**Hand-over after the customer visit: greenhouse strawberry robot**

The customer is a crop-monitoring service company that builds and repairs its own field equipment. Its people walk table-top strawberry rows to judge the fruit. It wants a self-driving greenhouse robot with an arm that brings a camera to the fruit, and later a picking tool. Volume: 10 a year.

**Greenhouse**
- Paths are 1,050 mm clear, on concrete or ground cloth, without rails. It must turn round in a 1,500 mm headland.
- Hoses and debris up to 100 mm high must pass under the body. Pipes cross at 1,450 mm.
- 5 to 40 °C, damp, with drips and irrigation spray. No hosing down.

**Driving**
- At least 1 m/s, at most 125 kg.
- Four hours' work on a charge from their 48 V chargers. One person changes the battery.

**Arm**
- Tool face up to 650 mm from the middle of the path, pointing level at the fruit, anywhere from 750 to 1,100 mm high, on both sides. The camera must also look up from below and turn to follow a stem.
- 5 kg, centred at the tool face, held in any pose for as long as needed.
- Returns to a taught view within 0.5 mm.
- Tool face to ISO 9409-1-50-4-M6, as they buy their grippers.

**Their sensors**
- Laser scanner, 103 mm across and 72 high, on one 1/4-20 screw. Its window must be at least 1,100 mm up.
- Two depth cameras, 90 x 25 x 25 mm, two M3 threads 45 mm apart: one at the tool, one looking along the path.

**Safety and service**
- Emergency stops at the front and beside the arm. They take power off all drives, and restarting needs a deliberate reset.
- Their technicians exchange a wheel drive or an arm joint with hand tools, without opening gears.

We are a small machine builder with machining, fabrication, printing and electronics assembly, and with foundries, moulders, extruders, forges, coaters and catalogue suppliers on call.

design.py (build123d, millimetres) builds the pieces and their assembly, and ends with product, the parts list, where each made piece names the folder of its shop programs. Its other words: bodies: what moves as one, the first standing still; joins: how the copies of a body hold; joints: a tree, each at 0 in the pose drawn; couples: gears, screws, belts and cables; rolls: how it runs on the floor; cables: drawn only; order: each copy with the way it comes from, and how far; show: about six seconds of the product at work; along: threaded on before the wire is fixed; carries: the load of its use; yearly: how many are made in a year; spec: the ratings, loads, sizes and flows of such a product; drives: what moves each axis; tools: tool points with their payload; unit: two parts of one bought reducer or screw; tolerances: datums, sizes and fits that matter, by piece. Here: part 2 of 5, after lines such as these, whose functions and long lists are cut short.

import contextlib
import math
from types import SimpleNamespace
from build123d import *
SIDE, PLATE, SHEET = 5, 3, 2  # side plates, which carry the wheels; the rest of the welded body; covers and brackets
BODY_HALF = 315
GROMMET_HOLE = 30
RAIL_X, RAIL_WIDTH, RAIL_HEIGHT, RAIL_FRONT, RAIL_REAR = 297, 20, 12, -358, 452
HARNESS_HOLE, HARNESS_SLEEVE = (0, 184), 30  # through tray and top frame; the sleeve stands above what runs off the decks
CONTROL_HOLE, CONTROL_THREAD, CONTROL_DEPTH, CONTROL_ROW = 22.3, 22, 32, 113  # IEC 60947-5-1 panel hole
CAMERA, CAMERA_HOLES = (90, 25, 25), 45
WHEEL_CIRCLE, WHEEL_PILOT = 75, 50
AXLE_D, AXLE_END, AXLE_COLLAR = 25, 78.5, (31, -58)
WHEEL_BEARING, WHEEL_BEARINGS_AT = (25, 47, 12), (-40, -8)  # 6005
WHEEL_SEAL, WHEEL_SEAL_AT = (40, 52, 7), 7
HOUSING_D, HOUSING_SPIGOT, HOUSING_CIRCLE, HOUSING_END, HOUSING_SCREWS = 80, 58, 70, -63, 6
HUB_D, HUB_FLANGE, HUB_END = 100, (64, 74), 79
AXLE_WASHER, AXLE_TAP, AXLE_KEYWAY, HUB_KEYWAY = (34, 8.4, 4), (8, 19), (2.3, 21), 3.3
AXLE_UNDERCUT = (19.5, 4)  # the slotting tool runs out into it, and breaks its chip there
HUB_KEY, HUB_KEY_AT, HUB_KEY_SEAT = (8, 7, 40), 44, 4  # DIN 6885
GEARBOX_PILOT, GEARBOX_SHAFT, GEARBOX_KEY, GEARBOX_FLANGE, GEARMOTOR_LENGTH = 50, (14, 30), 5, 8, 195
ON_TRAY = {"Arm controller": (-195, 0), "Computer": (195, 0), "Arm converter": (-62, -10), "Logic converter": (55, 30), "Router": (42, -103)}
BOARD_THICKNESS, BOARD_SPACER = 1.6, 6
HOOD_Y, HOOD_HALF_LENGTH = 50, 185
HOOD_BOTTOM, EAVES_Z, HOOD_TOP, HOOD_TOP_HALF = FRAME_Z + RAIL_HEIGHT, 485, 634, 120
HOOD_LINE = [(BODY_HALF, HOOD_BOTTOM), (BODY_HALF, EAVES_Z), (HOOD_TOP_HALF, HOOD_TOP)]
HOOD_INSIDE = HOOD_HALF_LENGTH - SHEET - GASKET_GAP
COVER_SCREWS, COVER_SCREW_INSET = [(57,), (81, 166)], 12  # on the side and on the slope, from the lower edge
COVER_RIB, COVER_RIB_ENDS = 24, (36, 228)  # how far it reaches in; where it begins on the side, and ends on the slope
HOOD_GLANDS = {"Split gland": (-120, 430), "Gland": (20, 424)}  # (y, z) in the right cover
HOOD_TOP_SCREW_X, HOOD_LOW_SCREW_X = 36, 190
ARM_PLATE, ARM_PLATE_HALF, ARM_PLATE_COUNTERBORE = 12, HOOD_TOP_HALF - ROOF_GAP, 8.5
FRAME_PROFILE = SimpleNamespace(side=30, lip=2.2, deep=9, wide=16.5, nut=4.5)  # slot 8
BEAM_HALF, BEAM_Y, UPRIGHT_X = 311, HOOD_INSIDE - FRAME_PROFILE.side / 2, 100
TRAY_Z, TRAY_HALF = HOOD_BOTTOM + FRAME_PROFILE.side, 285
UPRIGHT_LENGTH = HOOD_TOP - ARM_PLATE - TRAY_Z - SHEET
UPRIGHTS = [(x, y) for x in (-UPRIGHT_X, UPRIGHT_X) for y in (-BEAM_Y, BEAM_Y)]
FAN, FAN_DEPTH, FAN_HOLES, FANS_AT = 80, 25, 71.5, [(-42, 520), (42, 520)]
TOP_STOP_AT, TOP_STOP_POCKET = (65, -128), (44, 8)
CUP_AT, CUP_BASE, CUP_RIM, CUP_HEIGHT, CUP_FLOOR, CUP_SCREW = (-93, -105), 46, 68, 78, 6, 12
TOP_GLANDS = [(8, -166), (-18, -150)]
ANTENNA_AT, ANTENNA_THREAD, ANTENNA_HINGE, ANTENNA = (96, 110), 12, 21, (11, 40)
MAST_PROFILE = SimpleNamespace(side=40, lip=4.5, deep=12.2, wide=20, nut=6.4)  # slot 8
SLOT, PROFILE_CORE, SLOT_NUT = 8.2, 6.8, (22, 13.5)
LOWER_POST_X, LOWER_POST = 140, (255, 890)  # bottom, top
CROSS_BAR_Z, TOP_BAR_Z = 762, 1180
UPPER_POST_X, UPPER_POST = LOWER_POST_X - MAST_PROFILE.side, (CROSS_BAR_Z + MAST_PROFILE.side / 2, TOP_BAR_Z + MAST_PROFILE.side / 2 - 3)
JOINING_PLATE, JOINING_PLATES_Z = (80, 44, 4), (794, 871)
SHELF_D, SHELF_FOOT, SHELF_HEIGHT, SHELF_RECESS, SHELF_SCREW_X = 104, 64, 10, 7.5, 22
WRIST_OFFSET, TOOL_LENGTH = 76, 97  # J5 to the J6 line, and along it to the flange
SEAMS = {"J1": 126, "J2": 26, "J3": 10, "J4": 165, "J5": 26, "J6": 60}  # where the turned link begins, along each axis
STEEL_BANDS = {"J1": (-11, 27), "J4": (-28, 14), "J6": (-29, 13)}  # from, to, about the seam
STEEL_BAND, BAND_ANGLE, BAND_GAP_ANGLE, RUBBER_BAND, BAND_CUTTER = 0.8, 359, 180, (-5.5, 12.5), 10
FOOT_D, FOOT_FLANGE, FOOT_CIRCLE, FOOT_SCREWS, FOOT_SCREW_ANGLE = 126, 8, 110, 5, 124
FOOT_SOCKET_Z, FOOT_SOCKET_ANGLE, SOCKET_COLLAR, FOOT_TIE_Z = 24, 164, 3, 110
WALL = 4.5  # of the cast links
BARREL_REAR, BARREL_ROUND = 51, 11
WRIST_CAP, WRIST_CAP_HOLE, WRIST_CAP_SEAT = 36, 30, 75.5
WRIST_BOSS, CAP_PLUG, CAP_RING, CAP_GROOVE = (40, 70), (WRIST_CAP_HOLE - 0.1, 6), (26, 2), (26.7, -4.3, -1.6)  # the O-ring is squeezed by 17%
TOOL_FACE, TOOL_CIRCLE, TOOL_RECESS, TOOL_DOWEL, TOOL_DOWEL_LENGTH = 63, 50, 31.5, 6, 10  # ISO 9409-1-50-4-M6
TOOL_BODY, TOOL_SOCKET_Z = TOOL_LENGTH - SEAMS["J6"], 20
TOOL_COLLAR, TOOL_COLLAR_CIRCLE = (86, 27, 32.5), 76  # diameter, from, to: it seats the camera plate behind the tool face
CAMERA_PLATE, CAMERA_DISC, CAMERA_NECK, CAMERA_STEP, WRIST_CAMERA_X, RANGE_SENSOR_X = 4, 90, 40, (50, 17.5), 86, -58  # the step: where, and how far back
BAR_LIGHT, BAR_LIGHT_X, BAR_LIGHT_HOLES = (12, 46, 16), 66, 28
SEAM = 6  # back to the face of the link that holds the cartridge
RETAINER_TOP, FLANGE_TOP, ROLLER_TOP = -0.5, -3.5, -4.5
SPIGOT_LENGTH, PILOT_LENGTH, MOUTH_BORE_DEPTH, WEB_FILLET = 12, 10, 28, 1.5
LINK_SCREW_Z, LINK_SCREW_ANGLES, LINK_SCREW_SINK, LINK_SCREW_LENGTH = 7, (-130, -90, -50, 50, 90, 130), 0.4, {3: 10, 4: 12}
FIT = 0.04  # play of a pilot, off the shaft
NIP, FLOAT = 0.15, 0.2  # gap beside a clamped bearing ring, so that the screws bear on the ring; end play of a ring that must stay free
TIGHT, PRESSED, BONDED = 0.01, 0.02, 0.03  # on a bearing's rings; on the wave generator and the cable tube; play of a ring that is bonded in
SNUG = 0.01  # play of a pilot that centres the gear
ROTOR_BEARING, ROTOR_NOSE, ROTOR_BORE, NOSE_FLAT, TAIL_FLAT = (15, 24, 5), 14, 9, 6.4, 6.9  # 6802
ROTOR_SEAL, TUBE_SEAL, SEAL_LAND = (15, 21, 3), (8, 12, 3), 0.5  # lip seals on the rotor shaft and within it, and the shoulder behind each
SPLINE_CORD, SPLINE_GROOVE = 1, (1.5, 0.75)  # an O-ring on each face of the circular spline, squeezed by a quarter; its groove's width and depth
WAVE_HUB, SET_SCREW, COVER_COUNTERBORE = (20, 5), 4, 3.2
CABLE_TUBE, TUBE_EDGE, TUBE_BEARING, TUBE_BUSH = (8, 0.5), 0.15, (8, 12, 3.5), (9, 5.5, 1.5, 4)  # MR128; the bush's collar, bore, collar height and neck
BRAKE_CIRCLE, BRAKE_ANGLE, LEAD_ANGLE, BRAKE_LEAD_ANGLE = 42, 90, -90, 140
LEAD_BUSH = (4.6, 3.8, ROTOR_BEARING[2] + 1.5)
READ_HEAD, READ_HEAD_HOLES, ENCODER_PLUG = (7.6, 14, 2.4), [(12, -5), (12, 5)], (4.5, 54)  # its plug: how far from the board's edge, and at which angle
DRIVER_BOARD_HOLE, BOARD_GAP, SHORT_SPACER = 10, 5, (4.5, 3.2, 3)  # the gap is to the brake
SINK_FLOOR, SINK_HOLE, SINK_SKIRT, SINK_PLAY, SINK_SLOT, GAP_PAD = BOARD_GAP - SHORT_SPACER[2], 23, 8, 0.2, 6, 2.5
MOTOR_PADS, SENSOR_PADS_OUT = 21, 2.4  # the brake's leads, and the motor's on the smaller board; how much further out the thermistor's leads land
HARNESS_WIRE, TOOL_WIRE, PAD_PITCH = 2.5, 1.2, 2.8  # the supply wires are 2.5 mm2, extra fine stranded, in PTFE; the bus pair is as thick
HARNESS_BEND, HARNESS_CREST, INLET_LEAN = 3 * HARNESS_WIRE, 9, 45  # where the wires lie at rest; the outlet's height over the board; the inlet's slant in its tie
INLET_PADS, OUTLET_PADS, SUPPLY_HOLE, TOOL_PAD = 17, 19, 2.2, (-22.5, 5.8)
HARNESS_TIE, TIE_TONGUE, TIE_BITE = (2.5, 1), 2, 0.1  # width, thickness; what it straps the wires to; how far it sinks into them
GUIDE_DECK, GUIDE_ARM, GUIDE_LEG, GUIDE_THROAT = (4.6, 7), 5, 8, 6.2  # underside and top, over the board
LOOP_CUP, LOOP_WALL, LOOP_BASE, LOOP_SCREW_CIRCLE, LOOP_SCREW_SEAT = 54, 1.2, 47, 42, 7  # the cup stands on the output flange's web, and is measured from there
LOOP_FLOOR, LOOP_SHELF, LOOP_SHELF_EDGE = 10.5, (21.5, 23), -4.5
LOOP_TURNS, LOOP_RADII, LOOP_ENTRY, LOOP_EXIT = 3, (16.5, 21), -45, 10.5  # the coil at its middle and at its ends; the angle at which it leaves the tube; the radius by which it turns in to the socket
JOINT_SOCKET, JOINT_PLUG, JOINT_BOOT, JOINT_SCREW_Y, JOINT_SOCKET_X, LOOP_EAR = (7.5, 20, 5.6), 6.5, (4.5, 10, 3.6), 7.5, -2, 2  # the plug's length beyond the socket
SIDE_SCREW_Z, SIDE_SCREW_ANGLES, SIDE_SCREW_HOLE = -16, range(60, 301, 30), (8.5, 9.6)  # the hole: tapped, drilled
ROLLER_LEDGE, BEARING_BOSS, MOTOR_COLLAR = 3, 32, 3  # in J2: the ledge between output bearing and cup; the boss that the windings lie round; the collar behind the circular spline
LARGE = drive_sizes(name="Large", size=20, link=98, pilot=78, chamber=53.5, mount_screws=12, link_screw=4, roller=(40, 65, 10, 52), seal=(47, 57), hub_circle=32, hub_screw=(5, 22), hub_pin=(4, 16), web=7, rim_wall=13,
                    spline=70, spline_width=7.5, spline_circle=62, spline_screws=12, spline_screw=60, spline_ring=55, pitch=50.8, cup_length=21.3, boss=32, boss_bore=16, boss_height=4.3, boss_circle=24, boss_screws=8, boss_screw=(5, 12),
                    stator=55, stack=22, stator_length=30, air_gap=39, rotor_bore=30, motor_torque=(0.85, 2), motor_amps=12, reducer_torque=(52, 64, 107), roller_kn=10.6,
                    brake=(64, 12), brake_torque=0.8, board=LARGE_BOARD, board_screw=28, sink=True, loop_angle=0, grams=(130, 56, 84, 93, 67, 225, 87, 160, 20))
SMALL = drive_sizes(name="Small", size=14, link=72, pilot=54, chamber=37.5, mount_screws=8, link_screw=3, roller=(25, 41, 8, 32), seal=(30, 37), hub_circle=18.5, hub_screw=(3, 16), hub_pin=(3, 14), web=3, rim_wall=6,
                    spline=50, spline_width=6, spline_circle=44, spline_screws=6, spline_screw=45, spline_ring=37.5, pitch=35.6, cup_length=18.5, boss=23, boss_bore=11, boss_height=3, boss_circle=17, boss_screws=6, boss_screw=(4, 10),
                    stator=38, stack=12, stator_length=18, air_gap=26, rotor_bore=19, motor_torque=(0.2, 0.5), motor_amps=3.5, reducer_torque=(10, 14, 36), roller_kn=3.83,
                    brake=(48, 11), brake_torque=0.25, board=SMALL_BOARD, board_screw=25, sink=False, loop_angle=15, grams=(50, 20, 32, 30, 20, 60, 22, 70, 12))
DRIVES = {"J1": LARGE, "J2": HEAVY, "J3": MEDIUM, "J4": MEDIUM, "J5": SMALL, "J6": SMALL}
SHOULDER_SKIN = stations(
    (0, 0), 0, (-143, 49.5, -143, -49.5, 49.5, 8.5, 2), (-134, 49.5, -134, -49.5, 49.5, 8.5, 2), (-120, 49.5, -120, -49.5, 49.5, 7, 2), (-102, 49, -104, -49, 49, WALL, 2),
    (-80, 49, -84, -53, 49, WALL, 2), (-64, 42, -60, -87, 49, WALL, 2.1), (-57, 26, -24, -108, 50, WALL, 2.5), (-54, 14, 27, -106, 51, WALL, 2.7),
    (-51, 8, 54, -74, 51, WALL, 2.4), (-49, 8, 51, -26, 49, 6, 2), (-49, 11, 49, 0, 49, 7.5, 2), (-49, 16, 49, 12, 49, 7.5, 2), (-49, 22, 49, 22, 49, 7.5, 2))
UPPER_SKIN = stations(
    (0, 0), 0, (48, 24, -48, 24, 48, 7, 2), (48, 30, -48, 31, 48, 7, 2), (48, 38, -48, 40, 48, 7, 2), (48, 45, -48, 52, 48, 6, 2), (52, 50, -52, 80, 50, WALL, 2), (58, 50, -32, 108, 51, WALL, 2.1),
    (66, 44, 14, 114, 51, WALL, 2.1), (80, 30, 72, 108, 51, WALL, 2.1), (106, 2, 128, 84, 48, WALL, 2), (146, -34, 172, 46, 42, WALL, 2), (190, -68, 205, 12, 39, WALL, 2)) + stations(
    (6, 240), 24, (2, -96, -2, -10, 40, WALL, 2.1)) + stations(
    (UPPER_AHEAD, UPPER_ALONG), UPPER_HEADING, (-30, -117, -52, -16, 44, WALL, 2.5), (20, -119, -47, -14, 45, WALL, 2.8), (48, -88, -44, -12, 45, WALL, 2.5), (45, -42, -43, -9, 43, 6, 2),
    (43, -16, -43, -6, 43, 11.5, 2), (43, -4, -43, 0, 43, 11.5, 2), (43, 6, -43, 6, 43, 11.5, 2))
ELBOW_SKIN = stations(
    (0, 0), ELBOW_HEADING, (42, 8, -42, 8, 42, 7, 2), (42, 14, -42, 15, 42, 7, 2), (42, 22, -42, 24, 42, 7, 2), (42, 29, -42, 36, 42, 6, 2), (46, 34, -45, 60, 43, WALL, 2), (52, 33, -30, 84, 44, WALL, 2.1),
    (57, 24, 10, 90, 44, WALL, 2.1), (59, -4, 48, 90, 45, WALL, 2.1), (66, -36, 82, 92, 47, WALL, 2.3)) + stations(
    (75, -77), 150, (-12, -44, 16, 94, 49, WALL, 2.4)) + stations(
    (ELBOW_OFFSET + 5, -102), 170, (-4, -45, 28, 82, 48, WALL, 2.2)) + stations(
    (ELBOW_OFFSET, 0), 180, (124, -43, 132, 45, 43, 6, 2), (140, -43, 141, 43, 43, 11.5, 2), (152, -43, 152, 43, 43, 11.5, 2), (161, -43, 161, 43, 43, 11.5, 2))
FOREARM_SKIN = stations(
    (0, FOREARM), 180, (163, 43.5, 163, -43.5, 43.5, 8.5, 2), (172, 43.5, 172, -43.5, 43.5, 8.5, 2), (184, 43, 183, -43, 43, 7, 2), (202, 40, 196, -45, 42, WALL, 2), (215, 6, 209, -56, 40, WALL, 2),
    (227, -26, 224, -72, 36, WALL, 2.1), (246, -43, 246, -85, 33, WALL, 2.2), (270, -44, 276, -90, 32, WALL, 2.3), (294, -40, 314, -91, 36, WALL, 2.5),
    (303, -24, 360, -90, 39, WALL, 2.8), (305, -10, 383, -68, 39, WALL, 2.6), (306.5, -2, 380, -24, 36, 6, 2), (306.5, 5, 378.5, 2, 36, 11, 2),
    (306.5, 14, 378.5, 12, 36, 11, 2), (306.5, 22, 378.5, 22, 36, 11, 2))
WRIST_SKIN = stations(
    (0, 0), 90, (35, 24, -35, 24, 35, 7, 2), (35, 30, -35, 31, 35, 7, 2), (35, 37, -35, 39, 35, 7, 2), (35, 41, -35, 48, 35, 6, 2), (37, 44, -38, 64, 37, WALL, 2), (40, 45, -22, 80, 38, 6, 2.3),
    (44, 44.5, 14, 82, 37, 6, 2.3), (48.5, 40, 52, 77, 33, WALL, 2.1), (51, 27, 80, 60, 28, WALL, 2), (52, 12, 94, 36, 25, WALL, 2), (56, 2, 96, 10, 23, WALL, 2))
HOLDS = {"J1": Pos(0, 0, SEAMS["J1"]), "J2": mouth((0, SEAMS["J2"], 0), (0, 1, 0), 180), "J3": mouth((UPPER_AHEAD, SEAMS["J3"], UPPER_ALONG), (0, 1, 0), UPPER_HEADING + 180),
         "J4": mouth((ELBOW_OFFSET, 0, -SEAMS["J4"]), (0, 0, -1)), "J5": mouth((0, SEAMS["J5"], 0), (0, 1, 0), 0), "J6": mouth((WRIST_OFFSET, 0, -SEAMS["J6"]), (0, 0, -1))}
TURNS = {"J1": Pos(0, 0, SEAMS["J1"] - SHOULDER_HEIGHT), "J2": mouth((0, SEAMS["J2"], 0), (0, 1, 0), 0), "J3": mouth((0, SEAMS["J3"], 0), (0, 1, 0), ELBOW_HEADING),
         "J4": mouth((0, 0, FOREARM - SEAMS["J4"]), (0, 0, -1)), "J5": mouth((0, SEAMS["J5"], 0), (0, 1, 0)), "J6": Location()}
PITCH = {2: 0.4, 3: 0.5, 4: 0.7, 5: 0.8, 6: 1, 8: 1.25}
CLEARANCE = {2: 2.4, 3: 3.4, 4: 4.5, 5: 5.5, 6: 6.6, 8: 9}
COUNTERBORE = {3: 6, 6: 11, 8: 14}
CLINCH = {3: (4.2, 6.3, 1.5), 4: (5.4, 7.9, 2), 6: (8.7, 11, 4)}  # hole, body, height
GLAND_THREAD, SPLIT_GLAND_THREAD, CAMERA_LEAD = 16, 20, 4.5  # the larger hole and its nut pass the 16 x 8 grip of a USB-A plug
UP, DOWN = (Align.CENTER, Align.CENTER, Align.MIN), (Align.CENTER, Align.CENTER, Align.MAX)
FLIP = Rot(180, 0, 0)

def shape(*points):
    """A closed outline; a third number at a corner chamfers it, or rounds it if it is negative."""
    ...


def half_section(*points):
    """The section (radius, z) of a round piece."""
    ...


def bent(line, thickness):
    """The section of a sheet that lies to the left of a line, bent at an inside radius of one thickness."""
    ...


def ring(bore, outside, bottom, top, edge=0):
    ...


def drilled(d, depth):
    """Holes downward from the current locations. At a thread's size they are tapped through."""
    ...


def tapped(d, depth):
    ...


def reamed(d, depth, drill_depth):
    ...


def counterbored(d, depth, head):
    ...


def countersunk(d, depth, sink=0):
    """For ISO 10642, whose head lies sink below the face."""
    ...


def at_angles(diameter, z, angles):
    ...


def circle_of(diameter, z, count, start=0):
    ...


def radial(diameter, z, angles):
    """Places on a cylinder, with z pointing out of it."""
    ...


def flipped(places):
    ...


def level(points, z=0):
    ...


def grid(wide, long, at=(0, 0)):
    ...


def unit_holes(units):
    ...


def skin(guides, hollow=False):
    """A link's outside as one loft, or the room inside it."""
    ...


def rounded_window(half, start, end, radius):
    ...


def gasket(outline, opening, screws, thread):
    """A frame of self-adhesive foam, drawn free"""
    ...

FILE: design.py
def make_axle():
    collar, start = AXLE_COLLAR
    seat, seat_end, socket = (AXLE_D + TIGHT) / 2, WHEEL_BEARINGS_AT[1] + WHEEL_BEARING[2], HOUSING_END + GEARBOX_SHAFT[1] + 2
    with BuildPart() as axle:
        revolve(half_section((0, AXLE_END), ((AXLE_D - FIT) / 2, AXLE_END, 1), ((AXLE_D - FIT) / 2, seat_end + 1), (seat, seat_end), (seat, WHEEL_BEARINGS_AT[0]), (collar / 2, WHEEL_BEARINGS_AT[0], 0.3),
                             (collar / 2, start, 1), (GEARBOX_SHAFT[0] / 2, start, 0.5), (GEARBOX_SHAFT[0] / 2, socket + 4), (0, socket + 4)), Axis.Z)
        with Locations((0, 0, start + AXLE_KEYWAY[1])):
            Cylinder(AXLE_UNDERCUT[0] / 2, AXLE_UNDERCUT[1], align=UP, mode=Mode.SUBTRACT)
        with Locations((0, 0, start)):  # DIN 6885 keyway for the gearbox shaft
            Box(GEARBOX_SHAFT[0] / 2 + AXLE_KEYWAY[0], GEARBOX_KEY, AXLE_KEYWAY[1], align=(Align.MIN, Align.CENTER, Align.MIN), mode=Mode.SUBTRACT)
        with BuildSketch(Plane.YZ.offset(AXLE_D / 2 - HUB_KEY_SEAT)):
            with Locations((0, HUB_KEY_AT)):
                SlotOverall(HUB_KEY[2], HUB_KEY[0], rotation=90)
        extrude(amount=HUB_KEY[1], mode=Mode.SUBTRACT)
        with Locations((0, 0, AXLE_END)):
            tapped(*AXLE_TAP)
    return axle.part


def make_bearing_spacer():
    with BuildPart() as spacer:
        revolve(ring(AXLE_D + 0.2, AXLE_COLLAR[0], WHEEL_BEARINGS_AT[0] + WHEEL_BEARING[2], WHEEL_BEARINGS_AT[1], 0.4), Axis.Z)
    return spacer.part


def make_wheel_hub():
    nose, pilot, start = WHEEL_SEAL[0] / 2, (WHEEL_PILOT - 0.2) / 2, WHEEL_BEARINGS_AT[1] + WHEEL_BEARING[2]
    with BuildPart() as hub:
        revolve(half_section((AXLE_D / 2, start, 0.5), (AXLE_COLLAR[0] / 2, start), (nose - 1, start + 1.5), (nose, start + 3.5), (nose, HUB_FLANGE[0], 2), (HUB_D / 2, HUB_FLANGE[0], 1),
                             (HUB_D / 2, HUB_FLANGE[1], 1), (pilot, HUB_FLANGE[1]), (pilot, HUB_END, 1), (AXLE_D / 2, HUB_END, 0.5)), Axis.Z)
        Box(AXLE_D / 2 + HUB_KEYWAY, HUB_KEY[0], HUB_END, align=(Align.MIN, Align.CENTER, Align.MIN), mode=Mode.SUBTRACT)  # DIN 6885 keyway
        with Locations(circle_of(WHEEL_CIRCLE, HUB_FLANGE[1], 4, 45)):
            drilled(8, HUB_FLANGE[1] - HUB_FLANGE[0])
    return hub.part


# ================================================================ housing and mast
def profile_section(profile):
    """A square T-slot profile with a core for M8."""
    half, lip, floor, wide = profile.side / 2, profile.side / 2 - profile.lip, profile.side / 2 - profile.deep, profile.wide / 2
    flank = [(half + 1, SLOT / 2), (lip, SLOT / 2), (lip, wide), (lip - 2.5, wide), (floor, wide - (lip - 2.5 - floor))]
    with BuildSketch() as section:
        RectangleRounded(profile.side, profile.side, profile.side / 10)
        Circle(PROFILE_CORE / 2, mode=Mode.SUBTRACT)
        with PolarLocations(0, 4):
            Polygon(*flank, *[(x, -y) for x, y in flank[::-1]], align=None, mode=Mode.SUBTRACT)
        if profile is MAST_PROFILE:
            with GridLocations(profile.side - 10, profile.side - 10, 2, 2):
                Circle(2.5, mode=Mode.SUBTRACT)
    return section.sketch


def profile_bar(profile, start, end, tapped_ends=False, screws=()):
    """A length of profile along z. screws: (thread, z, side) pass through it along x, with their heads on the slot's floor at that side."""
    with BuildPart() as bar:
        extrude(Pos(0, 0, start) * profile_section(profile), end - start, dir=(0, 0, 1))
        if tapped_ends:
            with Locations(Pos(0, 0, end), Pos(0, 0, start) * FLIP):
                drilled(8, 20)
        for thread, z, side in screws:
            with Locations(radial(profile.side, z, [0 if side > 0 else 180])):
                counterbored(thread, profile.side, profile.deep)
    return bar.part


def make_cross_beam():
    """Carries the housing's frame from rail to rail"""
    return profile_bar(FRAME_PROFILE, -BEAM_HALF, BEAM_HALF, screws=[screw for side in (-1, 1) for screw in ((6, side * RAIL_X, 1), (8, side * UPRIGHT_X, -1))])


def make_upright():
    """Carries the arm plate"""
    return profile_bar(FRAME_PROFILE, 0, UPRIGHT_LENGTH, tapped_ends=True)


def make_lower_post():
    return profile_bar(MAST_PROFILE, *LOWER_POST, screws=[(8, CROSS_BAR_Z, 1)])


def make_upper_post():
    return profile_bar(MAST_PROFILE, *UPPER_POST, screws=[(8, TOP_BAR_Z, 1)])


def make_cross_bar():
    half = LOWER_POST_X - MAST_PROFILE.side / 2
    return profile_bar(MAST_PROFILE, -half, half, tapped_ends=True)


def make_top_bar():
    half = UPPER_POST_X - MAST_PROFILE.side / 2
    return profile_bar(MAST_PROFILE, -half, half, tapped_ends=True, screws=[(6, side * SHELF_SCREW_X, -1) for side in (-1, 1)])


def make_joining_plate():
    with BuildPart() as plate:
        with BuildSketch():
            RectangleRounded(*JOINING_PLATE[:2], 3)
            with GridLocations(MAST_PROFILE.side, 0, 2, 1):
                Circle(CLEARANCE[6] / 2, mode=Mode.SUBTRACT)
        extrude(amount=JOINING_PLATE[2])
    return plate.part


def make_lidar_shelf():
    with BuildPart() as shelf:
        revolve(half_section((7.5, 0, 0.5), (SHELF_FOOT / 2, 0), (SHELF_D / 2, SHELF_HEIGHT / 2), (SHELF_D / 2, SHELF_HEIGHT, 0.5), (3.4, SHELF_HEIGHT), (3.4, SHELF_RECESS), (7.5, SHELF_RECESS)), Axis.Z)
        with Locations(circle_of(2 * SHELF_SCREW_X, SHELF_HEIGHT, 2)):
            drilled(6, SHELF_HEIGHT)
    return shelf.part


def make_equipment_tray():
    """Lies on the cross beams, under the uprights"""
    with BuildPart() as tray:
        with BuildSketch():
            RectangleRounded(2 * TRAY_HALF, 2 * HOOD_INSIDE - 1, 5)
            with Locations(UPRIGHTS):
                Circle(CLEARANCE[8] / 2, mode=Mode.SUBTRACT)
            with Locations(unit_holes(ON_TRAY)):
                Circle(CLINCH[4][0] / 2, mode=Mode.SUBTRACT)
            with Locations((HARNESS_HOLE[0], HARNESS_HOLE[1] - HOOD_Y)):
                Circle(GROMMET_HOLE / 2, mode=Mode.SUBTRACT)
        extrude(amount=SHEET)
    return tray.part


def make_arm_plate():
    with BuildPart() as plate:
        Box(2 * ARM_PLATE_HALF, 2 * HOOD_INSIDE, ARM_PLATE, align=DOWN)
        with Locations(UPRIGHTS):
            counterbored(8, ARM_PLATE, ARM_PLATE_COUNTERBORE)
        with Locations(circle_of(FOOT_CIRCLE, 0, FOOT_SCREWS, FOOT_SCREW_ANGLE + 90)):
            drilled(5, ARM_PLATE)
        with Locations(CUP_AT):
            with GridLocations(0, 2 * CUP_SCREW, 1, 2):
                drilled(4, ARM_PLATE)
        with Locations(TOP_GLANDS):
            drilled(GLAND_THREAD, ARM_PLATE)
        with Locations(ANTENNA_AT):
            drilled(ANTENNA_THREAD, ARM_PLATE)
        with Locations(TOP_STOP_AT):
            drilled(CONTROL_HOLE, ARM_PLATE)
            with Locations(Pos(0, 0, -ARM_PLATE) * FLIP):  # room for the button's nut
                drilled(*TOP_STOP_POCKET)
        with Locations([Pos(side * HOOD_TOP_SCREW_X, end * HOOD_INSIDE, -ARM_PLATE / 2) * Rot(-90 * end, 0, 0) for side in (-1, 1) for end in (-1, 1)]):
            tapped(4, 10)
    return plate.part


def cover_faces():
    """The side and the slope of the right cover: x up the face from its lower edge, z outward."""
    return [Plane((a[0], 0, a[1]), x_dir=(b[0] - a[0], 0, b[1] - a[1]), z_dir=(b[1] - a[1], 0, a[0] - b[0])) for a, b in zip(HOOD_LINE, HOOD_LINE[1:])]


def cover_screws():
    """Where the right cover's ribs are screwed, as (x, z)."""
    points = [face.from_local_coords((along, 0, -COVER_SCREW_INSET)) for face, screws in zip(cover_faces(), COVER_SCREWS) for along in screws]
    return [(point.X, point.Z) for point in points]


def end_screws():
    """The screws of a housing end, as (x, z): into the covers, the arm plate and the cross beam."""
    right = [*cover_screws(), (HOOD_TOP_SCREW_X, HOOD_TOP - ARM_PLATE / 2), (HOOD_LOW_SCREW_X, HOOD_BOTTOM + FRAME_PROFILE.side / 2)]
    return [(side * x, z) for side in (-1, 1) for x, z in right]


def housing_outline():
    right = [(x, z, -2 * SHEET) for x, z in HOOD_LINE]
    return shape(*right, *[(-x, z, radius) for x, z, radius in right[::-1]])


def make_housing_gasket():
    """Seals a housing end against covers, ribs, roof seals, arm plate and cross beam."""
    return gasket(housing_outline(), Face(housing_outline().outer_wire().offset_2d(-COVER_RIB)), end_screws(), 4)


def housing_end(fans=()):
    with BuildPart() as end:
        with BuildSketch():
            add(housing_outline())
            with Locations(*end_screws(), *[hole for at in fans for hole in grid(FAN_HOLES, FAN_HOLES, at)]):
                Circle(CLEARANCE[4] / 2, mode=Mode.SUBTRACT)
            for x, z in fans:  # grille
                for row in range(-32, 33, 8):
                    with Locations((x, z + row)):
                        SlotOverall(2 * round(math.sqrt((FAN / 2 - 2) ** 2 - row ** 2)), 5, mode=Mode.SUBTRACT)
        extrude(amount=SHEET)
    return end.part


def make_housing_front():
    return housing_end()


def make_housing_rear():
    return housing_end(FANS_AT)


def side_cover(glands=None):
    """One bend and no notch, so that water runs off it. glands: the thread at each place."""
    with BuildPart() as cover:
        extrude(Plane.XZ * bent(HOOD_LINE, SHEET), HOOD_INSIDE, both=True)
        for (y, z), size in (glands or {}).items():
            with Locations(Pos(BODY_HALF, y, z) * Rot(0, 90, 0)):
                drilled(size + 0.3, SHEET)
    return cover.part


def make_cover_rib():
    """Welded in flush with each end of a cover, it takes the screws and bears on the gasket"""
    side, slope = cover_faces()
    lean, edges = math.tan(math.radians(side.z_dir.get_angle(slope.z_dir) / 2)), []
    for depth in (SHEET, COVER_RIB):
        start, bend, end = (face.from_local_coords((along, 0, -depth)) for face, along in ((side, COVER_RIB_ENDS[0]), (slope, depth * lean), (slope, COVER_RIB_ENDS[1])))
        edges.append([(start.X, start.Z), (bend.X, bend.Z, -2 * SHEET), (end.X, end.Z)])
    with BuildPart() as rib:
        extrude(shape(*edges[0], *edges[1][::-1]), SHEET)
        with Locations(level(cover_screws(), SHEET)):
            drilled(CLINCH[4][0], SHEET)
    return rib.part


def make_left_cover():
    return side_cover()


def make_right_cover():
    return side_cover({HOOD_GLANDS["Split gland"]: SPLIT_GLAND_THREAD, HOOD_GLANDS["Gland"]: GLAND_THREAD})


def make_sample_cup():
    rim, neck = CUP_RIM / 2, CUP_RIM / 2 - 4
    with BuildPart() as cup:
        revolve(half_section((0, 0), (CUP_BASE / 2, 0, 0.5), (neck, CUP_HEIGHT - 8), (rim, CUP_HEIGHT - 2.5), (rim, CUP_HEIGHT, 0.5), (neck - 1.6, CUP_HEIGHT, 0.5), (CUP_BASE / 2 - 2, CUP_FLOOR), (0, CUP_FLOOR)), Axis.Z)
        with Locations(circle_of(2 * CUP_SCREW, CUP_FLOOR, 2, 90)):
            drilled(CLEARANCE[4], CUP_FLOOR)
    return cup.part


# ================================================================ arm: the turned pieces of a joint cartridge
def retainer_holes(d, z):
    circle, count, first = d.retainer_screws
    return circle_of(circle, z, count, first)

def spline_groove(d, face, way):
    """The section of the groove for an O-ring, in a face that lies on the circular spline; way points into the metal."""
    (wide, deep), middle = SPLINE_GROOVE, d.spline_ring + SPLINE_CORD
    return ring(middle - wide, middle + wide, *sorted((face, face + way * deep)))


def make_gear_housing(d, grooved=True):
    seat, pilot, top, lip = d.roller[1] / 2, (d.pilot - FIT) / 2, FLANGE_TOP - NIP, d.spline_seat - 2
    chamber, ledge, under = d.chamber / 2, LARGE.chamber / 2, d.roller_bottom - ROLLER_LEDGE
    shoulder = [(chamber, d.roller_bottom)] if chamber < seat else [(chamber, under), (ledge, under, 0.3), (ledge, d.roller_bottom)]
    with BuildPart() as housing:
        revolve(half_section((seat, top, 0.4), (d.flange / 2, top, 0.3), (d.flange / 2, -SEAM, 0.3), (pilot, -SEAM), (pilot, -SEAM - d.pilot_length), (d.pilot / 2 - 0.5, -SEAM - d.pilot_length - 1),
                             (d.pilot / 2 - 0.5, lip, 0.3), (d.spline / 2, lip, 0.3), (d.spline / 2, d.spline_seat), (chamber, d.spline_seat), *shoulder, (seat, d.roller_bottom)), Axis.Z)
        if d.side_screws:
            with Locations(radial(d.pilot, SIDE_SCREW_Z, d.side_screws)):
                drilled(d.link_screw, SIDE_SCREW_HOLE[0])
                drilled(d.link_screw - PITCH[d.link_screw], SIDE_SCREW_HOLE[1])
        else:
            with Locations(circle_of(d.mount_circle, top, d.mount_screws)):
                drilled(CLEARANCE[3], SEAM + top)
        with Locations(retainer_holes(d, top)):
            tapped(3, d.retainer_screw[1])
        with Locations(flipped(circle_of(d.spline_circle, d.spline_seat, d.spline_screws))):
            tapped(3, 10.5)
        if grooved:
            revolve(spline_groove(d, d.spline_seat, 1), Axis.Z, mode=Mode.SUBTRACT)
    return housing.part


def make_retainer(d):
    """Clamps the outer ring of the crossed roller bearing, and holds the lip seal. Screws of its own keep the cartridge shut when it is out of its link."""
    spigot = (d.roller[1] - FIT) / 2
    with BuildPart() as retainer:
        revolve(half_section((d.seal[1] / 2, RETAINER_TOP, 0.3), (d.flange / 2, RETAINER_TOP), (d.flange / 2, FLANGE_TOP, 0.3), (spigot, FLANGE_TOP), (spigot, ROLLER_TOP, 0.3), (d.seal[1] / 2, ROLLER_TOP)), Axis.Z)
        with Locations(circle_of(d.mount_circle, RETAINER_TOP, d.mount_screws) + retainer_holes(d, RETAINER_TOP)):
            countersunk(3, RETAINER_TOP - FLANGE_TOP)
    return retainer.part


def make_output_hub(d):
    """Joins the flexspline to the output flange, through the crossed roller bearing."""
    seat, spigot, bore, length = (d.roller[0] - TIGHT) / 2, (d.boss_bore - SNUG) / 2, CABLE_TUBE[0] / 2, d.hub_top - d.cup_face
    with BuildPart() as hub:
        revolve(half_section((bore, d.hub_top, 0.3), (seat, d.hub_top, 0.4), (seat, d.roller_bottom), (d.seal[0] / 2, d.roller_bottom), (d.seal[0] / 2, d.cup_face, 0.3), (spigot, d.cup_face),
                             (spigot, d.hub_bottom, 0.3), (bore, d.hub_bottom, 0.3)), Axis.Z)
        with Locations(circle_of(d.boss_circle, d.hub_top, d.boss_screws)):
            drilled(d.boss_screw[0], length)
        with Locations(at_angles(d.hub_circle, d.hub_top, d.hub_angles)):
            drilled(d.hub_screw[0], length)
        with Locations(at_angles(d.hub_circle, d.hub_top, d.pin_angles)):
            drilled(d.hub_pin[0], length)  # reamed H7
    return hub.part


def make_output_flange(d):
    """Clamps the inner ring of the crossed roller bearing; the next link slides over its rim. Its dowel holes are reamed through its own hub, and the two stay a marked pair."""
    rim, pilot, length = (d.spigot - FIT) / 2, (d.roller[0] - FIT) / 2, d.web - d.hub_top
    with BuildPart() as flange:
        revolve(half_section((ROTOR_BORE / 2, d.web, 0.8), (rim - d.rim_wall, d.web, -0.5), (rim - d.rim_wall, SPIGOT_LENGTH, 0.5), (rim, SPIGOT_LENGTH, 0.6), (rim, 0, 0.3), (d.seal[0] / 2, 0, -WEB_FILLET),
                             (d.seal[0] / 2, ROLLER_TOP, 0.4), (pilot, ROLLER_TOP), (pilot, d.hub_top + NIP, 0.3), (ROTOR_BORE / 2, d.hub_top + NIP)), Axis.Z)
        with Locations(at_angles(d.hub_circle, d.web, d.hub_angles)):
            drilled(CLEARANCE[d.hub_screw[0]], length)
        with Locations(flipped(at_angles(d.hub_circle, d.hub_top, d.pin_angles))):
            reamed(d.hub_pin[0], d.pin_floor - d.hub_top, length)
        with Locations(circle_of(LOOP_SCREW_CIRCLE, d.web, 2, d.loop_angle)):
            if LOOP_SCREW_CIRCLE < d.seal[0]:
                tapped(3, 5)
            else:
                drilled(3, d.web + WEB_FILLET)
        with Locations(radial(d.spigot, LINK_SCREW_Z, LINK_SCREW_ANGLES)):
            if d.rim_wall > LINK_SCREW_LENGTH[d.link_screw]:
                tapped(d.link_screw, 8.5)
            else:
                drilled(d.link_screw, d.rim_wall + 1)
    return flange.part


def winding_room(d):
    """The bore round the front windings; it leaves the stator's stack a shoulder."""
    return d.stator + BONDED - 1.6


def make_motor_housing(d, grooved=True):
    """Its front wall holds the lip seal that keeps the gear's grease out of the motor, and the front bearing behind it. grooved: with what is milled after turning."""
    outside, bore, seat, lip, end = d.motor_housing / 2, (d.stator + BONDED) / 2, (ROTOR_BEARING[1] - TIGHT) / 2, d.spline_back + 2, d.cover_front - 1.5
    seal, land, shoulder = ROTOR_SEAL[1] / 2, d.spline_back - ROTOR_SEAL[2], d.motor_wall + ROTOR_BEARING[2]
    collar, step, room = d.pilot / 2 - 0.5, d.spline_back - MOTOR_COLLAR, winding_room(d) / 2
    rim = [(outside, lip, 0.3)] if d.motor_housing > d.spline else [(collar, lip, 0.3), (collar, step, 0.5), (outside, step)]
    floor = [] if d.recess else [(room, d.stack_front), (room, d.motor_wall)]
    with BuildPart() as housing:
        revolve(half_section((seal, d.spline_back, 0.3), (d.spline / 2, d.spline_back), (d.spline / 2, lip, 0.3), *rim, (outside, end, 0.3), (bore, end, 0.3), (bore, d.stack_front),
                             *floor, (seat, d.motor_wall, 0.3), (seat, shoulder), (seal - SEAL_LAND, shoulder), (seal - SEAL_LAND, land), (seal, land)), Axis.Z)
        with Locations(circle_of(d.spline_circle, d.spline_back, d.spline_screws)):
            drilled(CLEARANCE[3], d.spline_back - end)
        if grooved:
            revolve(spline_groove(d, d.spline_back, -1), Axis.Z, mode=Mode.SUBTRACT)
        if grooved and d.recess:
            revolve(ring(BEARING_BOSS, winding_room(d), d.motor_wall, d.motor_wall + d.recess), Axis.Z, mode=Mode.SUBTRACT)
    return housing.part


def make_motor_cover(d):
    outside, seat, face = d.motor_housing / 2, (ROTOR_BEARING[1] - TIGHT) / 2, d.cover_front - 1.5
    spigot, length = (d.stator + BONDED - SNUG) / 2, d.cover_front - d.cover_back
    heads, rebate = d.cover_back + COVER_COUNTERBORE, (d.spline_circle - COUNTERBORE[3]) / 2  # where counterbores would break out, the heads lie in a turned rebate
    rim = [(outside, d.cover_back, 0.3)] if outside > rebate + COUNTERBORE[3] else [(outside, heads, 0.2), (rebate - 0.1, heads), (rebate - 0.1, d.cover_back, 0.3)]
    with BuildPart() as cover:
        revolve(half_section((seat, d.cover_front, 0.3), (spigot, d.cover_front, 0.3), (spigot, face), (outside, face, 0.3), *rim, (seat - 1.5, d.cover_back),
                             (seat - 1.5, d.cover_back + 1.5 - FLOAT), (seat, d.cover_back + 1.5 - FLOAT)), Axis.Z)
        with Locations(flipped(circle_of(d.spline_circle, d.cover_back, d.spline_screws))):
            counterbored(3, length, COVER_COUNTERBORE)
        with Locations(circle_of(BRAKE_CIRCLE, d.cover_front, 3, BRAKE_ANGLE)):
            drilled(3, length)
        with Locations(at_angles(2 * d.lead_radius, d.cover_front, [LEAD_ANGLE])):  # way for the motor's leads
            drilled(LEAD_BUSH[0], length)
    return cover.part


def rotor_flats(d):
    """From, to, and how far from the axis: for the wave generator's set screw, and for the brake's hub."""
    return [(d.spline_seat, d.spline_seat + WAVE_HUB[1], NOSE_FLAT), (d.rotor_tail, d.cover_back - 1, TAIL_FLAT)]


def make_rotor_shaft(d):
    """The wave generator is pressed onto its nose, which is turned in one chucking with the front bearing's seat. In the nose a lip seal runs on the cable tube; in the tail a bearing centres that tube."""
    nose, track, seat, collar, magnets = (ROTOR_NOSE + PRESSED) / 2, (ROTOR_BEARING[0] - FIT) / 2, (ROTOR_BEARING[0] + TIGHT) / 2, ROTOR_BEARING[0] / 2 + 1.25, (d.rotor_bore - FIT) / 2
    cam, shoulder, bearing, front, back = d.spline_seat + WAVE_HUB[1], d.spline_back + 0.5, d.motor_wall + ROTOR_BEARING[2], min(d.stack_front + 1, d.motor_wall - 1.5), d.stack_front - d.stack - 1
    bore, seal, seal_floor, pocket, pocket_floor = ROTOR_BORE / 2, TUBE_SEAL[1] / 2, d.rotor_tip - TUBE_SEAL[2], (TUBE_BEARING[1] + BONDED) / 2, d.rotor_tail + TUBE_BEARING[2]
    with BuildPart() as shaft:
        revolve(half_section((seal, d.rotor_tip, 0.2), (nose - 0.05, d.rotor_tip, 0.2), (nose - 0.05, cam + 0.5), (nose, cam), (nose, shoulder), (track, shoulder, 0.2), (track, bearing + SEAL_LAND), (seat, bearing),
                             (seat, d.motor_wall), (collar, d.motor_wall), (collar, front), (magnets, front, 0.4), (magnets, back), (magnets + 1.5, back), (magnets + 1.5, back - 2), (collar, back - 2),
                             (collar, d.cover_front), (seat, d.cover_front), (seat, d.cover_back + 1.5), (track, d.cover_back + 1), (track, d.rotor_tail, 0.3),
                             (pocket, d.rotor_tail, 0.2), (pocket, pocket_floor), (pocket - 0.5, pocket_floor), (pocket - 0.5, pocket_floor + 0.5), (bore, pocket_floor + 0.5), (bore, seal_floor), (seal, seal_floor)), Axis.Z)
        for start, end, flat in rotor_flats(d):
            with Locations((flat, 0, start)):
                Box(2, ROTOR_NOSE, end - start, align=(Align.MIN, Align.CENTER, Align.MIN), mode=Mode.SUBTRACT)
    return shaft.part


def tube_outside(d):
    """(radius, z) of the cable tube: the bearing's seat and the seal's track, the seat that is pressed into the hub, and the end that passes through it."""
    track, seat, end = (CABLE_TUBE[0] + TIGHT / 2) / 2, (CABLE_TUBE[0] + TIGHT + PRESSED) / 2, CABLE_TUBE[0] / 2 - 0.05
    return [(track - 0.2, d.tube_end), (track, d.tube_end + 0.6), (track, d.hub_bottom - 1), (seat, d.hub_bottom), (seat, d.hub_top - 1), (end, d.hub_top), (end, d.tube_top)]


def make_cable_tube(d):
    """Ground steel tube that turns with the output: it keeps the harness off the rotor and out of the grease, and carries the code wheel."""
    bore = CABLE_TUBE[0] / 2 - CABLE_TUBE[1]
    with BuildPart() as tube:
        revolve(half_section(*tube_outside(d), (bore, d.tube_top, TUBE_EDGE), (bore, d.tube_end, TUBE_EDGE)), Axis.Z)
    return tube.part


def sink_slot(d):
    """Radius and length of the slot for the leads of motor and thermistor."""
    return d.board.motor_pads + 1, 2 * d.board.pad_pitch + SINK_SLOT


def make_heat_sink(d, slotted=True):
    """Takes the bridge's heat from the gap pad, past the brake, to the motor's cover and housing; its skirt goes on with heat paste."""
    floor, room, skirt, step, end = d.brake_back - SINK_FLOOR, d.brake[0] / 2 + 0.3, (d.motor_housing + SINK_PLAY) / 2, d.cover_back - 0.5, d.cover_back + SINK_SKIRT
    hole, (radius, length) = SINK_HOLE / 2, sink_slot(d)
    with BuildPart() as sink:
        revolve(half_section((hole, floor), (room + 2, floor, 1), (room + 2, step - 2), (skirt + 1.5, step - 2, d.sink_corner), (skirt + 1.5, end), (skirt, end, 0.3), (skirt, step), (room, step), (room, d.brake_back), (hole, d.brake_back)), Axis.Z)
        with Locations(circle_of(BRAKE_CIRCLE, d.brake_back, 3, BRAKE_ANGLE)):
            drilled(CLEARANCE[3], SINK_FLOOR)
        with Locations(at_angles(2 * MOTOR_PADS, d.brake_back, [BRAKE_LEAD_ANGLE])):
            drilled(CLEARANCE[4], SINK_FLOOR)
        if slotted:
            with BuildSketch(Plane.XY.offset(floor)):
                with Locations(at_angles(2 * radius, 0, [LEAD_ANGLE])):
                    SlotOverall(length, SINK_SLOT, rotation=90)
            extrude(amount=SINK_FLOOR, mode=Mode.SUBTRACT)
    return sink.part


def make_driver_board(board):
    with BuildPart() as bare:
        with BuildSketch():
            Circle(board.diameter / 2)
            Circle(DRIVER_BOARD_HOLE / 2, mode=Mode.SUBTRACT)
            with PolarLocations(BRAKE_CIRCLE / 2, 3, -BRAKE_ANGLE):
                Circle(1.6, mode=Mode.SUBTRACT)
            with Locations(READ_HEAD_HOLES):
                Circle(1.1, mode=Mode.SUBTRACT)
            with Locations([(x, side * PAD_PITCH) for x in (INLET_PADS, -OUTLET_PADS) for side in (-1, 1)]):
                Circle(SUPPLY_HOLE / 2, mode=Mode.SUBTRACT)
        extrude(amount=BOARD_THICKNESS)
    return bare.part


# ================================================================ arm: what holds the harness
# A tie's frame has x along the three wires, y across them, and z away from the tongue that they lie on.
OUTLET_TIE = Pos(HARNESS_BEND + HARNESS_TIE[0] / 2 - OUTLET_PADS, 0, HARNESS_CREST)
INLET_TIE = Pos(INLET_PADS + HARNESS_BEND, 0, 0.5) * Rot(0, -INLET_LEAN, 0) * Pos(HARNESS_TIE[0] / 2, 0, HARNESS_BEND)
LOOP_SOCKET = Pos(JOINT_SOCKET_X, -LOOP_EXIT, LOOP_SHELF[1] + JOINT_SOCKET[2] / 2)
LOOP_TIE = LOOP_SOCKET * Pos(-JOINT_BOOT[0] - 3, 0, 0) * Rot(0, 0, 180)


def tie_section(thickness, wire=HARNESS_WIRE):
    half, top, bottom = 1.5 * HARNESS_WIRE - TIE_BITE, wire - HARNESS_WIRE / 2 - TIE_BITE, -HARNESS_WIRE / 2 - TIE_TONGUE
    return Plane.YZ * (rounded_window(half + thickness, bottom - thickness, top + thickness, 1 + thickness) - rounded_window(half, bottom, top, 1))


def tie_saddle(place, cheek=0):
    """A tongue with a groove round it for the tie; the cheek joins it to what stands at its side."""
    wide, thick = HARNESS_TIE
    half, top, bottom = 1.5 * HARNESS_WIRE + 0.8, -HARNESS_WIRE / 2, -HARNESS_WIRE / 2 - TIE_TONGUE - thick
    extrude(place * (Plane.XZ.offset(half) * shape((-wide, bottom), (wide, bottom), (wide, top, 0.8), (-wide, top, 0.8))), 2 * half + cheek, dir=(place * Pos(0, 1, 0)).position - place.position)
    extrude(place * tie_section(thick + 0.2), wide / 2 + 0.2, both=True, mode=Mode.SUBTRACT)


def make_harness_guide():
    """Stands on the board's three screws. Both pigtails are tied to it, so that no pull or twist reaches their solder joints, and its bell mouth, which stands still, keeps the outlet off the turning tube's end."""
    (under, top), legs, foot = GUIDE_DECK, circle_of(BRAKE_CIRCLE, 0, 3, -BRAKE_ANGLE), SHORT_SPACER[2]
    throat, hub, leg = GUIDE_THROAT / 2, -OUTLET_TIE.position.X - HARNESS_TIE[0] / 2 - 0.5, BRAKE_CIRCLE / 2
    with BuildPart() as guide:
        with Locations(legs):
            Cylinder(GUIDE_LEG / 2, top, align=UP)
            with Locations((0, 0, under)):
                Box(leg - hub + 1, GUIDE_ARM, top - under, align=(Align.MAX, Align.CENTER, Align.MIN))
        revolve(half_section((leg + GUIDE_LEG / 2, foot), (leg + GUIDE_LEG / 2, top), (leg - 1, top)), Axis.Z, mode=Mode.SUBTRACT)
        revolve(half_section((throat - 0.7, under, -0.5), (hub, under), (hub, top), (throat + 2.2, top, -4.5)), Axis.Z)
        tie_saddle(OUTLET_TIE)
        tie_saddle(INLET_TIE, cheek=5)
        with Locations([place * Pos(0, 0, top) for place in legs]):
            drilled(SHORT_SPACER[0] - 0.1, top)
            drilled(COUNTERBORE[3], top - foot)
    return guide.part


def make_loop_cup():
    """The harness leaves the tube by its bell mouth, and lies in it as a loose coil that winds and unwinds with the joint, clear of the casting. The coil ends in a tie and the socket, on its shelf."""
    rim, base, throat, (under, shelf), boss, roof = LOOP_CUP / 2, LOOP_BASE / 2, GUIDE_THROAT / 2, LOOP_SHELF, 6, 5.5  # the hub's screws stand under the roof
    floor = LOOP_FLOOR - LOOP_WALL
    with BuildPart() as cup:
        revolve(half_section((throat, 0, 0.3), (boss, 0), (boss, roof), (base - 2.5, roof), (base - 2.5, 0), (base, 0), (base, floor), (rim, floor, 0.5), (rim, shelf, 0.4), (rim - LOOP_WALL, shelf, 0.4),
                             (rim - LOOP_WALL, LOOP_FLOOR), (throat, LOOP_FLOOR, -6)), Axis.Z)
        with BuildSketch():
            with PolarLocations(LOOP_SCREW_CIRCLE / 2, 2):
                Circle(3.6)
            Circle(base, mode=Mode.INTERSECT)
        extrude(amount=roof)
        with BuildSketch(Plane.XY.offset(under)):
            Circle(rim - LOOP_WALL / 2)
            split(bisect_by=Plane.XZ.offset(-LOOP_SHELF_EDGE))
            with Locations((JOINT_SOCKET_X - LOOP_EAR, -LOOP_EXIT)):
                Rectangle(LOOP_EAR + JOINT_SOCKET[0], JOINT_SOCKET[1], align=(Align.MIN, Align.CENTER))
        extrude(amount=shelf - under)
        with Locations([LOOP_SOCKET * Pos(0, side * JOINT_SCREW_Y, 0) for side in (-1, 1)]):
            Box(LOOP_EAR, 4.4, JOINT_SOCKET[2], align=(Align.MAX, Align.CENTER, Align.CENTER))
            with Locations(Rot(0, 90, 0)):
                drilled(CLEARANCE[2], LOOP_EAR)
        tie_saddle(LOOP_TIE)
        with Locations(circle_of(LOOP_SCREW_CIRCLE, LOOP_FLOOR, 2)):
            counterbored(3, LOOP_FLOOR, LOOP_FLOOR - LOOP_SCREW_SEAT)
    return cup.part


# ================================================================ arm: links
def holding_mouth(joint):
    """Machines the mouth that takes a cartridge: face, pilot bore, screw holes, and room for a steel band"""
    d, place = DRIVES[joint], HOLDS[joint]
    bore, rim, floor = d.pilot / 2, d.link / 2 + 1.5, -SEAM - d.bore_depth
    revolve(place * half_section((0, floor), (bore, floor), (bore, -SEAM, 0.5), (rim, -SEAM), (rim, -SEAM + 3), (0, -SEAM + 3)), Axis.Z.located(place), mode=Mode.SUBTRACT)
    if joint in STEEL_BANDS:
        revolve(place * ring(d.flange, d.flange + 2 * BAND_CUTTER, STEEL_BANDS[joint][0] - 0.5, 0), Axis.Z.located(place), mode=Mode.SUBTRACT)
    if d.side_screws:
        with Locations([place * hole for hole in radial(d.link + 1.2, SIDE_SCREW_Z, d.side_screws)]):
            countersunk(d.link_screw, 7, LINK_SCREW_SINK + 0.6)
    else:
        with Locations([place * hole for hole in circle_of(d.mount_circle, -SEAM, d.mount_screws)]):
            tapped(3, 7.5)


def turning_mouth(joint):
    """Machines the mouth that slides over an output flange: face, bore, seat for a steel band, and the screw holes under the band"""
    d, place = DRIVES[joint], TURNS[joint]
    bore, rim = d.spigot / 2, d.link / 2 + 1.5
    revolve(place * half_section((0, -3), (rim, -3), (rim, 0), (bore, 0, 0.5), (bore, SPIGOT_LENGTH), (0, SPIGOT_LENGTH)), Axis.Z.located(place), mode=Mode.SUBTRACT)
    if joint in STEEL_BANDS:
        revolve(place * ring(d.neck, d.neck + 2 * BAND_CUTTER, -3, STEEL_BANDS[joint][1] + 0.2), Axis.Z.located(place), mode=Mode.SUBTRACT)
    with Locations([place * hole for hole in radial(d.neck + 0.6, LINK_SCREW_Z, LINK_SCREW_ANGLES)]):
        countersunk(d.link_screw, 7, LINK_SCREW_SINK + 0.3)


def cast_link(guides, turned_by, holds):
    with BuildPart() as link:
        add(skin(guides))
        add(skin(guides, hollow=True), mode=Mode.SUBTRACT)
        turning_mouth(turned_by)
        holding_mouth(holds)
    return link.part


def make_shoulder():
    return cast_link(SHOULDER_SKIN, "J1", "J2")


def make_upper_arm():
    return cast_link(UPPER_SKIN, "J2", "J3")


def make_elbow():
    return cast_link(ELBOW_SKIN, "J3", "J4")


def make_forearm():
    return cast_link(FOREARM_SKIN, "J4", "J5")


def wrist_barrel(hollow=False):
    """The barrel round J6, with draft both ways from the parting, or the room inside it."""
    r, end, draft = SMALL.link / 2 + 0.7, SEAM - SEAMS["J6"] - 2, math.tan(math.radians(1.1))
    if hollow:
        points = [(0, end), (SMALL.pilot / 2 - 2, end), (SMALL.pilot / 2 - 1.7, end + 14), (r - WALL - 0.5, end + 28), (r - WALL, 0), (r - WALL - BARREL_REAR * draft, BARREL_REAR - WALL, WALL - BARREL_ROUND), (0, BARREL_REAR - WALL)]
    else:
        points = [(0, end), (r + end * draft, end), (r, 0), (r - BARREL_REAR * draft, BARREL_REAR, -BARREL_ROUND), (0, BARREL_REAR)]
    return Pos(WRIST_OFFSET, 0, 0) * Solid.revolve(half_section(*points), 360, Axis.Z)


def wrist_room():
    """The room in the wrist, less the boss that gives the cap's O-ring its bore"""
    boss = Solid.make_cylinder(WRIST_BOSS[0] / 2, 20, Plane((0, WRIST_BOSS[1], 0), z_dir=(0, 1, 0)))
    return skin(WRIST_SKIN, hollow=True) + wrist_barrel(hollow=True) - boss


def make_wrist():
    room = wrist_room()
    with BuildPart() as link:
        add(skin(WRIST_SKIN))
        add(wrist_barrel())
        add(room, mode=Mode.SUBTRACT)
        turning_mouth("J5")
        holding_mouth("J6")
        seat = Pos(0, WRIST_CAP_SEAT, 0) * Rot(-90, 0, 0)  # hand hole for the harness
        revolve(seat * half_section((0, -10), (WRIST_CAP_HOLE / 2, -10), (WRIST_CAP_HOLE / 2, 0, 0.5), (WRIST_CAP / 2, 0), (WRIST_CAP / 2, 10), (0, 10)), Axis.Y, mode=Mode.SUBTRACT)
    return link.part


def make_wrist_cap():
    plug, head = CAP_PLUG[0] / 2, WRIST_CAP / 2 - 0.2
    with BuildPart() as cap:
        revolve(half_section((0, -CAP_PLUG[1]), (plug, -CAP_PLUG[1], 0.6), (plug, 0), (head, 0), (head, 2), (head - 8, 5.5, -12), (0, 5.5)), Axis.Z)
        revolve(ring(CAP_GROOVE[0], WRIST_CAP, *CAP_GROOVE[1:]), Axis.Z, mode=Mode.SUBTRACT)
    return cap.part


def make_foot():
    d, top, recess = LARGE, SEAMS["J1"] - SEAM, SEAMS["J1"] + STEEL_BANDS["J1"][0] - 0.5
    room = d.link / 2 - 5
    with BuildPart() as foot:
        revolve(half_section((room, 0, 0.5), (FOOT_D / 2, 0, 0.5), (FOOT_D / 2, FOOT_FLANGE, 1), (d.link / 2, FOOT_FLANGE, 1), (d.link / 2, recess, 0.3), (d.flange / 2, recess), (d.flange / 2, top, 0.3),
                             (d.pilot / 2, top, 0.5), (d.pilot / 2, top - 14), (room, top - 19)), Axis.Z)
        with Locations(circle_of(d.mount_circle, top, d.mount_screws)):
            tapped(3, 7.5)
        with Locations(circle_of(FOOT_CIRCLE, FOOT_FLANGE, FOOT_SCREWS, FOOT_SCREW_ANGLE)):
            drilled(CLEARANCE[5], FOOT_FLANGE)
        with Locations(radial(d.link + 1, FOOT_SOCKET_Z, [FOOT_SOCKET_ANGLE])):
            drilled(GLAND_THREAD, 9)
    return foot.part


def make_tool_flange():
    d, band, (collar, start, seat) = SMALL, STEEL_BANDS["J6"][1] + 0.2, TOOL_COLLAR
    with BuildPart() as flange:
        revolve(half_section((d.spigot / 2, 0, 0.5), (d.neck / 2, 0, 0.3), (d.neck / 2, band), (d.link / 2, band), (d.link / 2, start), (collar / 2, start, 0.5), (collar / 2, seat, 0.5), (TOOL_FACE / 2, seat), (TOOL_FACE / 2, TOOL_BODY, 0.5),
                             (TOOL_RECESS / 2, TOOL_BODY, 0.5), (TOOL_RECESS / 2, TOOL_BODY - 6), (10, TOOL_BODY - 6), (10, TOOL_BODY - 10), (20, TOOL_BODY - 10), (20, SPIGOT_LENGTH), (d.spigot / 2, SPIGOT_LENGTH)), Axis.Z)
        with Locations(circle_of(TOOL_CIRCLE, TOOL_BODY, 4, 45)):
            tapped(6, 11)
        with Locations((TOOL_CIRCLE / 2, 0, TOOL_BODY)):
            reamed(TOOL_DOWEL, 7.5, 8.5)
        with Locations(circle_of(TOOL_COLLAR_CIRCLE, seat, 4, 45)):
            drilled(3, seat - start)
        with Locations(radial(d.neck + 0.6, LINK_SCREW_Z, LINK_SCREW_ANGLES)):
            countersunk(d.link_screw, 7, LINK_SCREW_SINK + 0.3)
        with Locations(radial(d.link + 1, TOOL_SOCKET_Z, [-90])):
            drilled(8, 19)
    return flange.part


def band_bore(joint):
    return DRIVES[joint].neck + 0.1


def make_steel_band(joint):
    """A rolled strip, bonded to the turning link; it covers the seam and its screws. Its ends stand a degree apart, on the far side."""
    with BuildPart() as band:
        revolve(Rot(0, 0, 180 - BAND_ANGLE / 2) * ring(band_bore(joint), band_bore(joint) + 2 * STEEL_BAND, *STEEL_BANDS[joint]), Axis.Z, BAND_ANGLE)
    return band.part

def make_camera_plate():
    (step, back), neck, head, top = CAMERA_STEP, CAMERA_NECK / 2, CAMERA_HOLES / 2 + 8, WRIST_CAMERA_X + 8
    with BuildPart() as plate:
        extrude(Plane.XZ * bent([(0, 0), (step, 0), (step, -back), (top, -back)], CAMERA_PLATE), neck, both=True)
        with BuildSketch():
            Circle(CAMERA_DISC / 2)
            with Locations((RANGE_SENSOR_X / 2, 0)):
                SlotCenterToCenter(-RANGE_SENSOR_X, 28)
        extrude(amount=CAMERA_PLATE)
        extrude(Pos(0, 0, -back) * shape((top - 26, -neck), (top - 16, -head, -6), (top, -head, -6), (top, head, -6), (top - 16, head, -6), (top - 26, neck)), CAMERA_PLATE)
        for size, places in ((TOOL_FACE + 0.4, level([(0, 0)], CAMERA_PLATE)), (12, level([(RANGE_SENSOR_X, 0)], CAMERA_PLATE)),
                             (CLEARANCE[3], level([(x, side * holes / 2) for x, holes in ((WRIST_CAMERA_X, CAMERA_HOLES), (BAR_LIGHT_X, BAR_LIGHT_HOLES)) for side in (-1, 1)], CAMERA_PLATE - back))):
            with Locations(places):
                drilled(size, CAMERA_PLATE)
        with Locations(circle_of(TOOL_COLLAR_CIRCLE, CAMERA_PLATE, 4, 45)):
            countersunk(3, CAMERA_PLATE)
    return plate.part


# ================================================================ bought: joint parts
def make_circular_spline(d):
    with BuildPart() as spline:
        revolve(ring(d.pitch + 0.1, d.spline - SNUG, d.spline_back, d.spline_seat, 0.4), Axis.Z)  # its fine teeth are drawn smooth
        with Locations(circle_of(d.spline_circle, d.spline_seat, d.spline_screws)):
            drilled(3.5, d.spline_width)
    return spline.part


def make_flexspline(d):
    r, wall, boss, rim = d.pitch / 2 - 0.2, 0.6, d.cup_face - d.boss_height, d.spline_back + 0.5
    with BuildPart() as cup:
        revolve(half_section((d.boss_bore / 2, d.cup_face), (d.boss / 2, d.cup_face), (d.boss / 2, d.cup_face - 0.5), (r - 0.3, d.cup_face - 0.5, 2), (r - 0.3, d.spline_seat + 0.5), (r, d.spline_seat), (r, rim),
                             (r - 0.3 - wall, rim), (r - 0.3 - wall, d.cup_face - 0.5 - wall, 1.7), (d.boss / 2, d.cup_face - 0.5 - wall), (d.boss / 2, boss), (d.boss_bore / 2, boss)), Axis.Z)
        with Locations(circle_of(d.boss_circle, d.cup_face, d.boss_screws)):
            drilled(CLEARANCE[d.boss_screw[0]], d.boss_height)
    return cup.part


def make_wave_generator(d):
    """The cam with its thin bearing; its hub points into the cup."""
    r, back, tip = d.pitch / 2 - 1.25, d.spline_back + 0.5, d.spline_seat + WAVE_HUB[1]
    with BuildPart() as cam:
        revolve(half_section((ROTOR_NOSE / 2, back), (r, back, 0.4), (r, d.spline_seat), (r - 1.5, d.spline_seat), (r - 1.5, d.spline_seat - 1.5), (r - 4, d.spline_seat - 1.5), (r - 4, d.spline_seat),
                             (WAVE_HUB[0] / 2, d.spline_seat), (WAVE_HUB[0] / 2, tip, 0.3), (ROTOR_NOSE / 2, tip)), Axis.Z)
        with Locations(radial(WAVE_HUB[0], tip - WAVE_HUB[1] / 2, [0])):
            drilled(3, WAVE_HUB[0] / 2)
    return cam.part


def make_roller_ring(d, outer):
    bore, outside, width, circle = d.roller
    r, roller, middle = circle / 2, 0.25 * width, ROLLER_TOP - width / 2
    with BuildPart() as race:
        if outer:
            revolve(half_section((r + 0.25, d.roller_bottom), (outside / 2, d.roller_bottom, 0.4), (outside / 2, ROLLER_TOP, 0.4), (r + 0.25, ROLLER_TOP),
                                 (r + 0.25, middle + roller), (r + 0.25 + roller, middle), (r + 0.25, middle - roller)), Axis.Z)
        else:  # the row of rollers is drawn as one ridge
            revolve(half_section((bore / 2, d.roller_bottom, 0.4), (r - 0.25, d.roller_bottom), (r - 0.25, middle - roller), (r, middle - roller), (r + roller, middle),
                                 (r, middle + roller), (r - 0.25, middle + roller), (r - 0.25, ROLLER_TOP), (bore / 2, ROLLER_TOP, 0.4)), Axis.Z)
    return race.part


def make_stator(d):
    overhang, back = (d.stator_length - d.stack) / 2, d.stack_front - d.stack
    with BuildPart() as stator:
        revolve(ring(d.air_gap, d.stator, back, d.stack_front), Axis.Z)
        revolve(ring(d.air_gap + 2, d.stator - 3.6, back - overhang, d.stack_front + overhang, 0.8), Axis.Z)  # windings
        with Locations(circle_of(d.air_gap, d.stack_front, 18)):  # slot mouths
            Box(1.6, 1.2, d.stack, align=DOWN, mode=Mode.SUBTRACT)
    return stator.part


def make_rotor(d):
    with BuildPart() as rotor:
        revolve(ring(d.rotor_bore, d.air_gap - 1.2, d.stack_front - d.stack - 1, d.stack_front + 1), Axis.Z)
        with Locations(circle_of(d.air_gap - 1.2, d.stack_front + 1, 16)):  # gaps between the magnets
            Box(3, 0.5, d.stack + 2, align=DOWN, mode=Mode.SUBTRACT)
    return rotor.part


def make_brake_body(d):
    """Coil, springs, armature and pressure plate, drawn as one"""
    (outside, length), room = d.brake, d.brake_notch - 0.7
    with BuildPart() as brake:
        revolve(half_section((9.5, 0), (outside / 2, 0, 0.4), (outside / 2, -length, 0.4), (9.5, -length), (9.5, -4.2), (room, -4.2), (room, -1.8), (9.5, -1.8)), Axis.Z)
        with Locations(circle_of(BRAKE_CIRCLE, 0, 3, BRAKE_ANGLE)):
            drilled(CLEARANCE[3], length)
        with Locations(at_angles(outside, 0, [LEAD_ANGLE])):  # notch for the motor's leads
            Box(outside - 2 * d.brake_notch, 2 * d.board.pad_pitch + 1, length, align=DOWN, mode=Mode.SUBTRACT)
    return brake.part
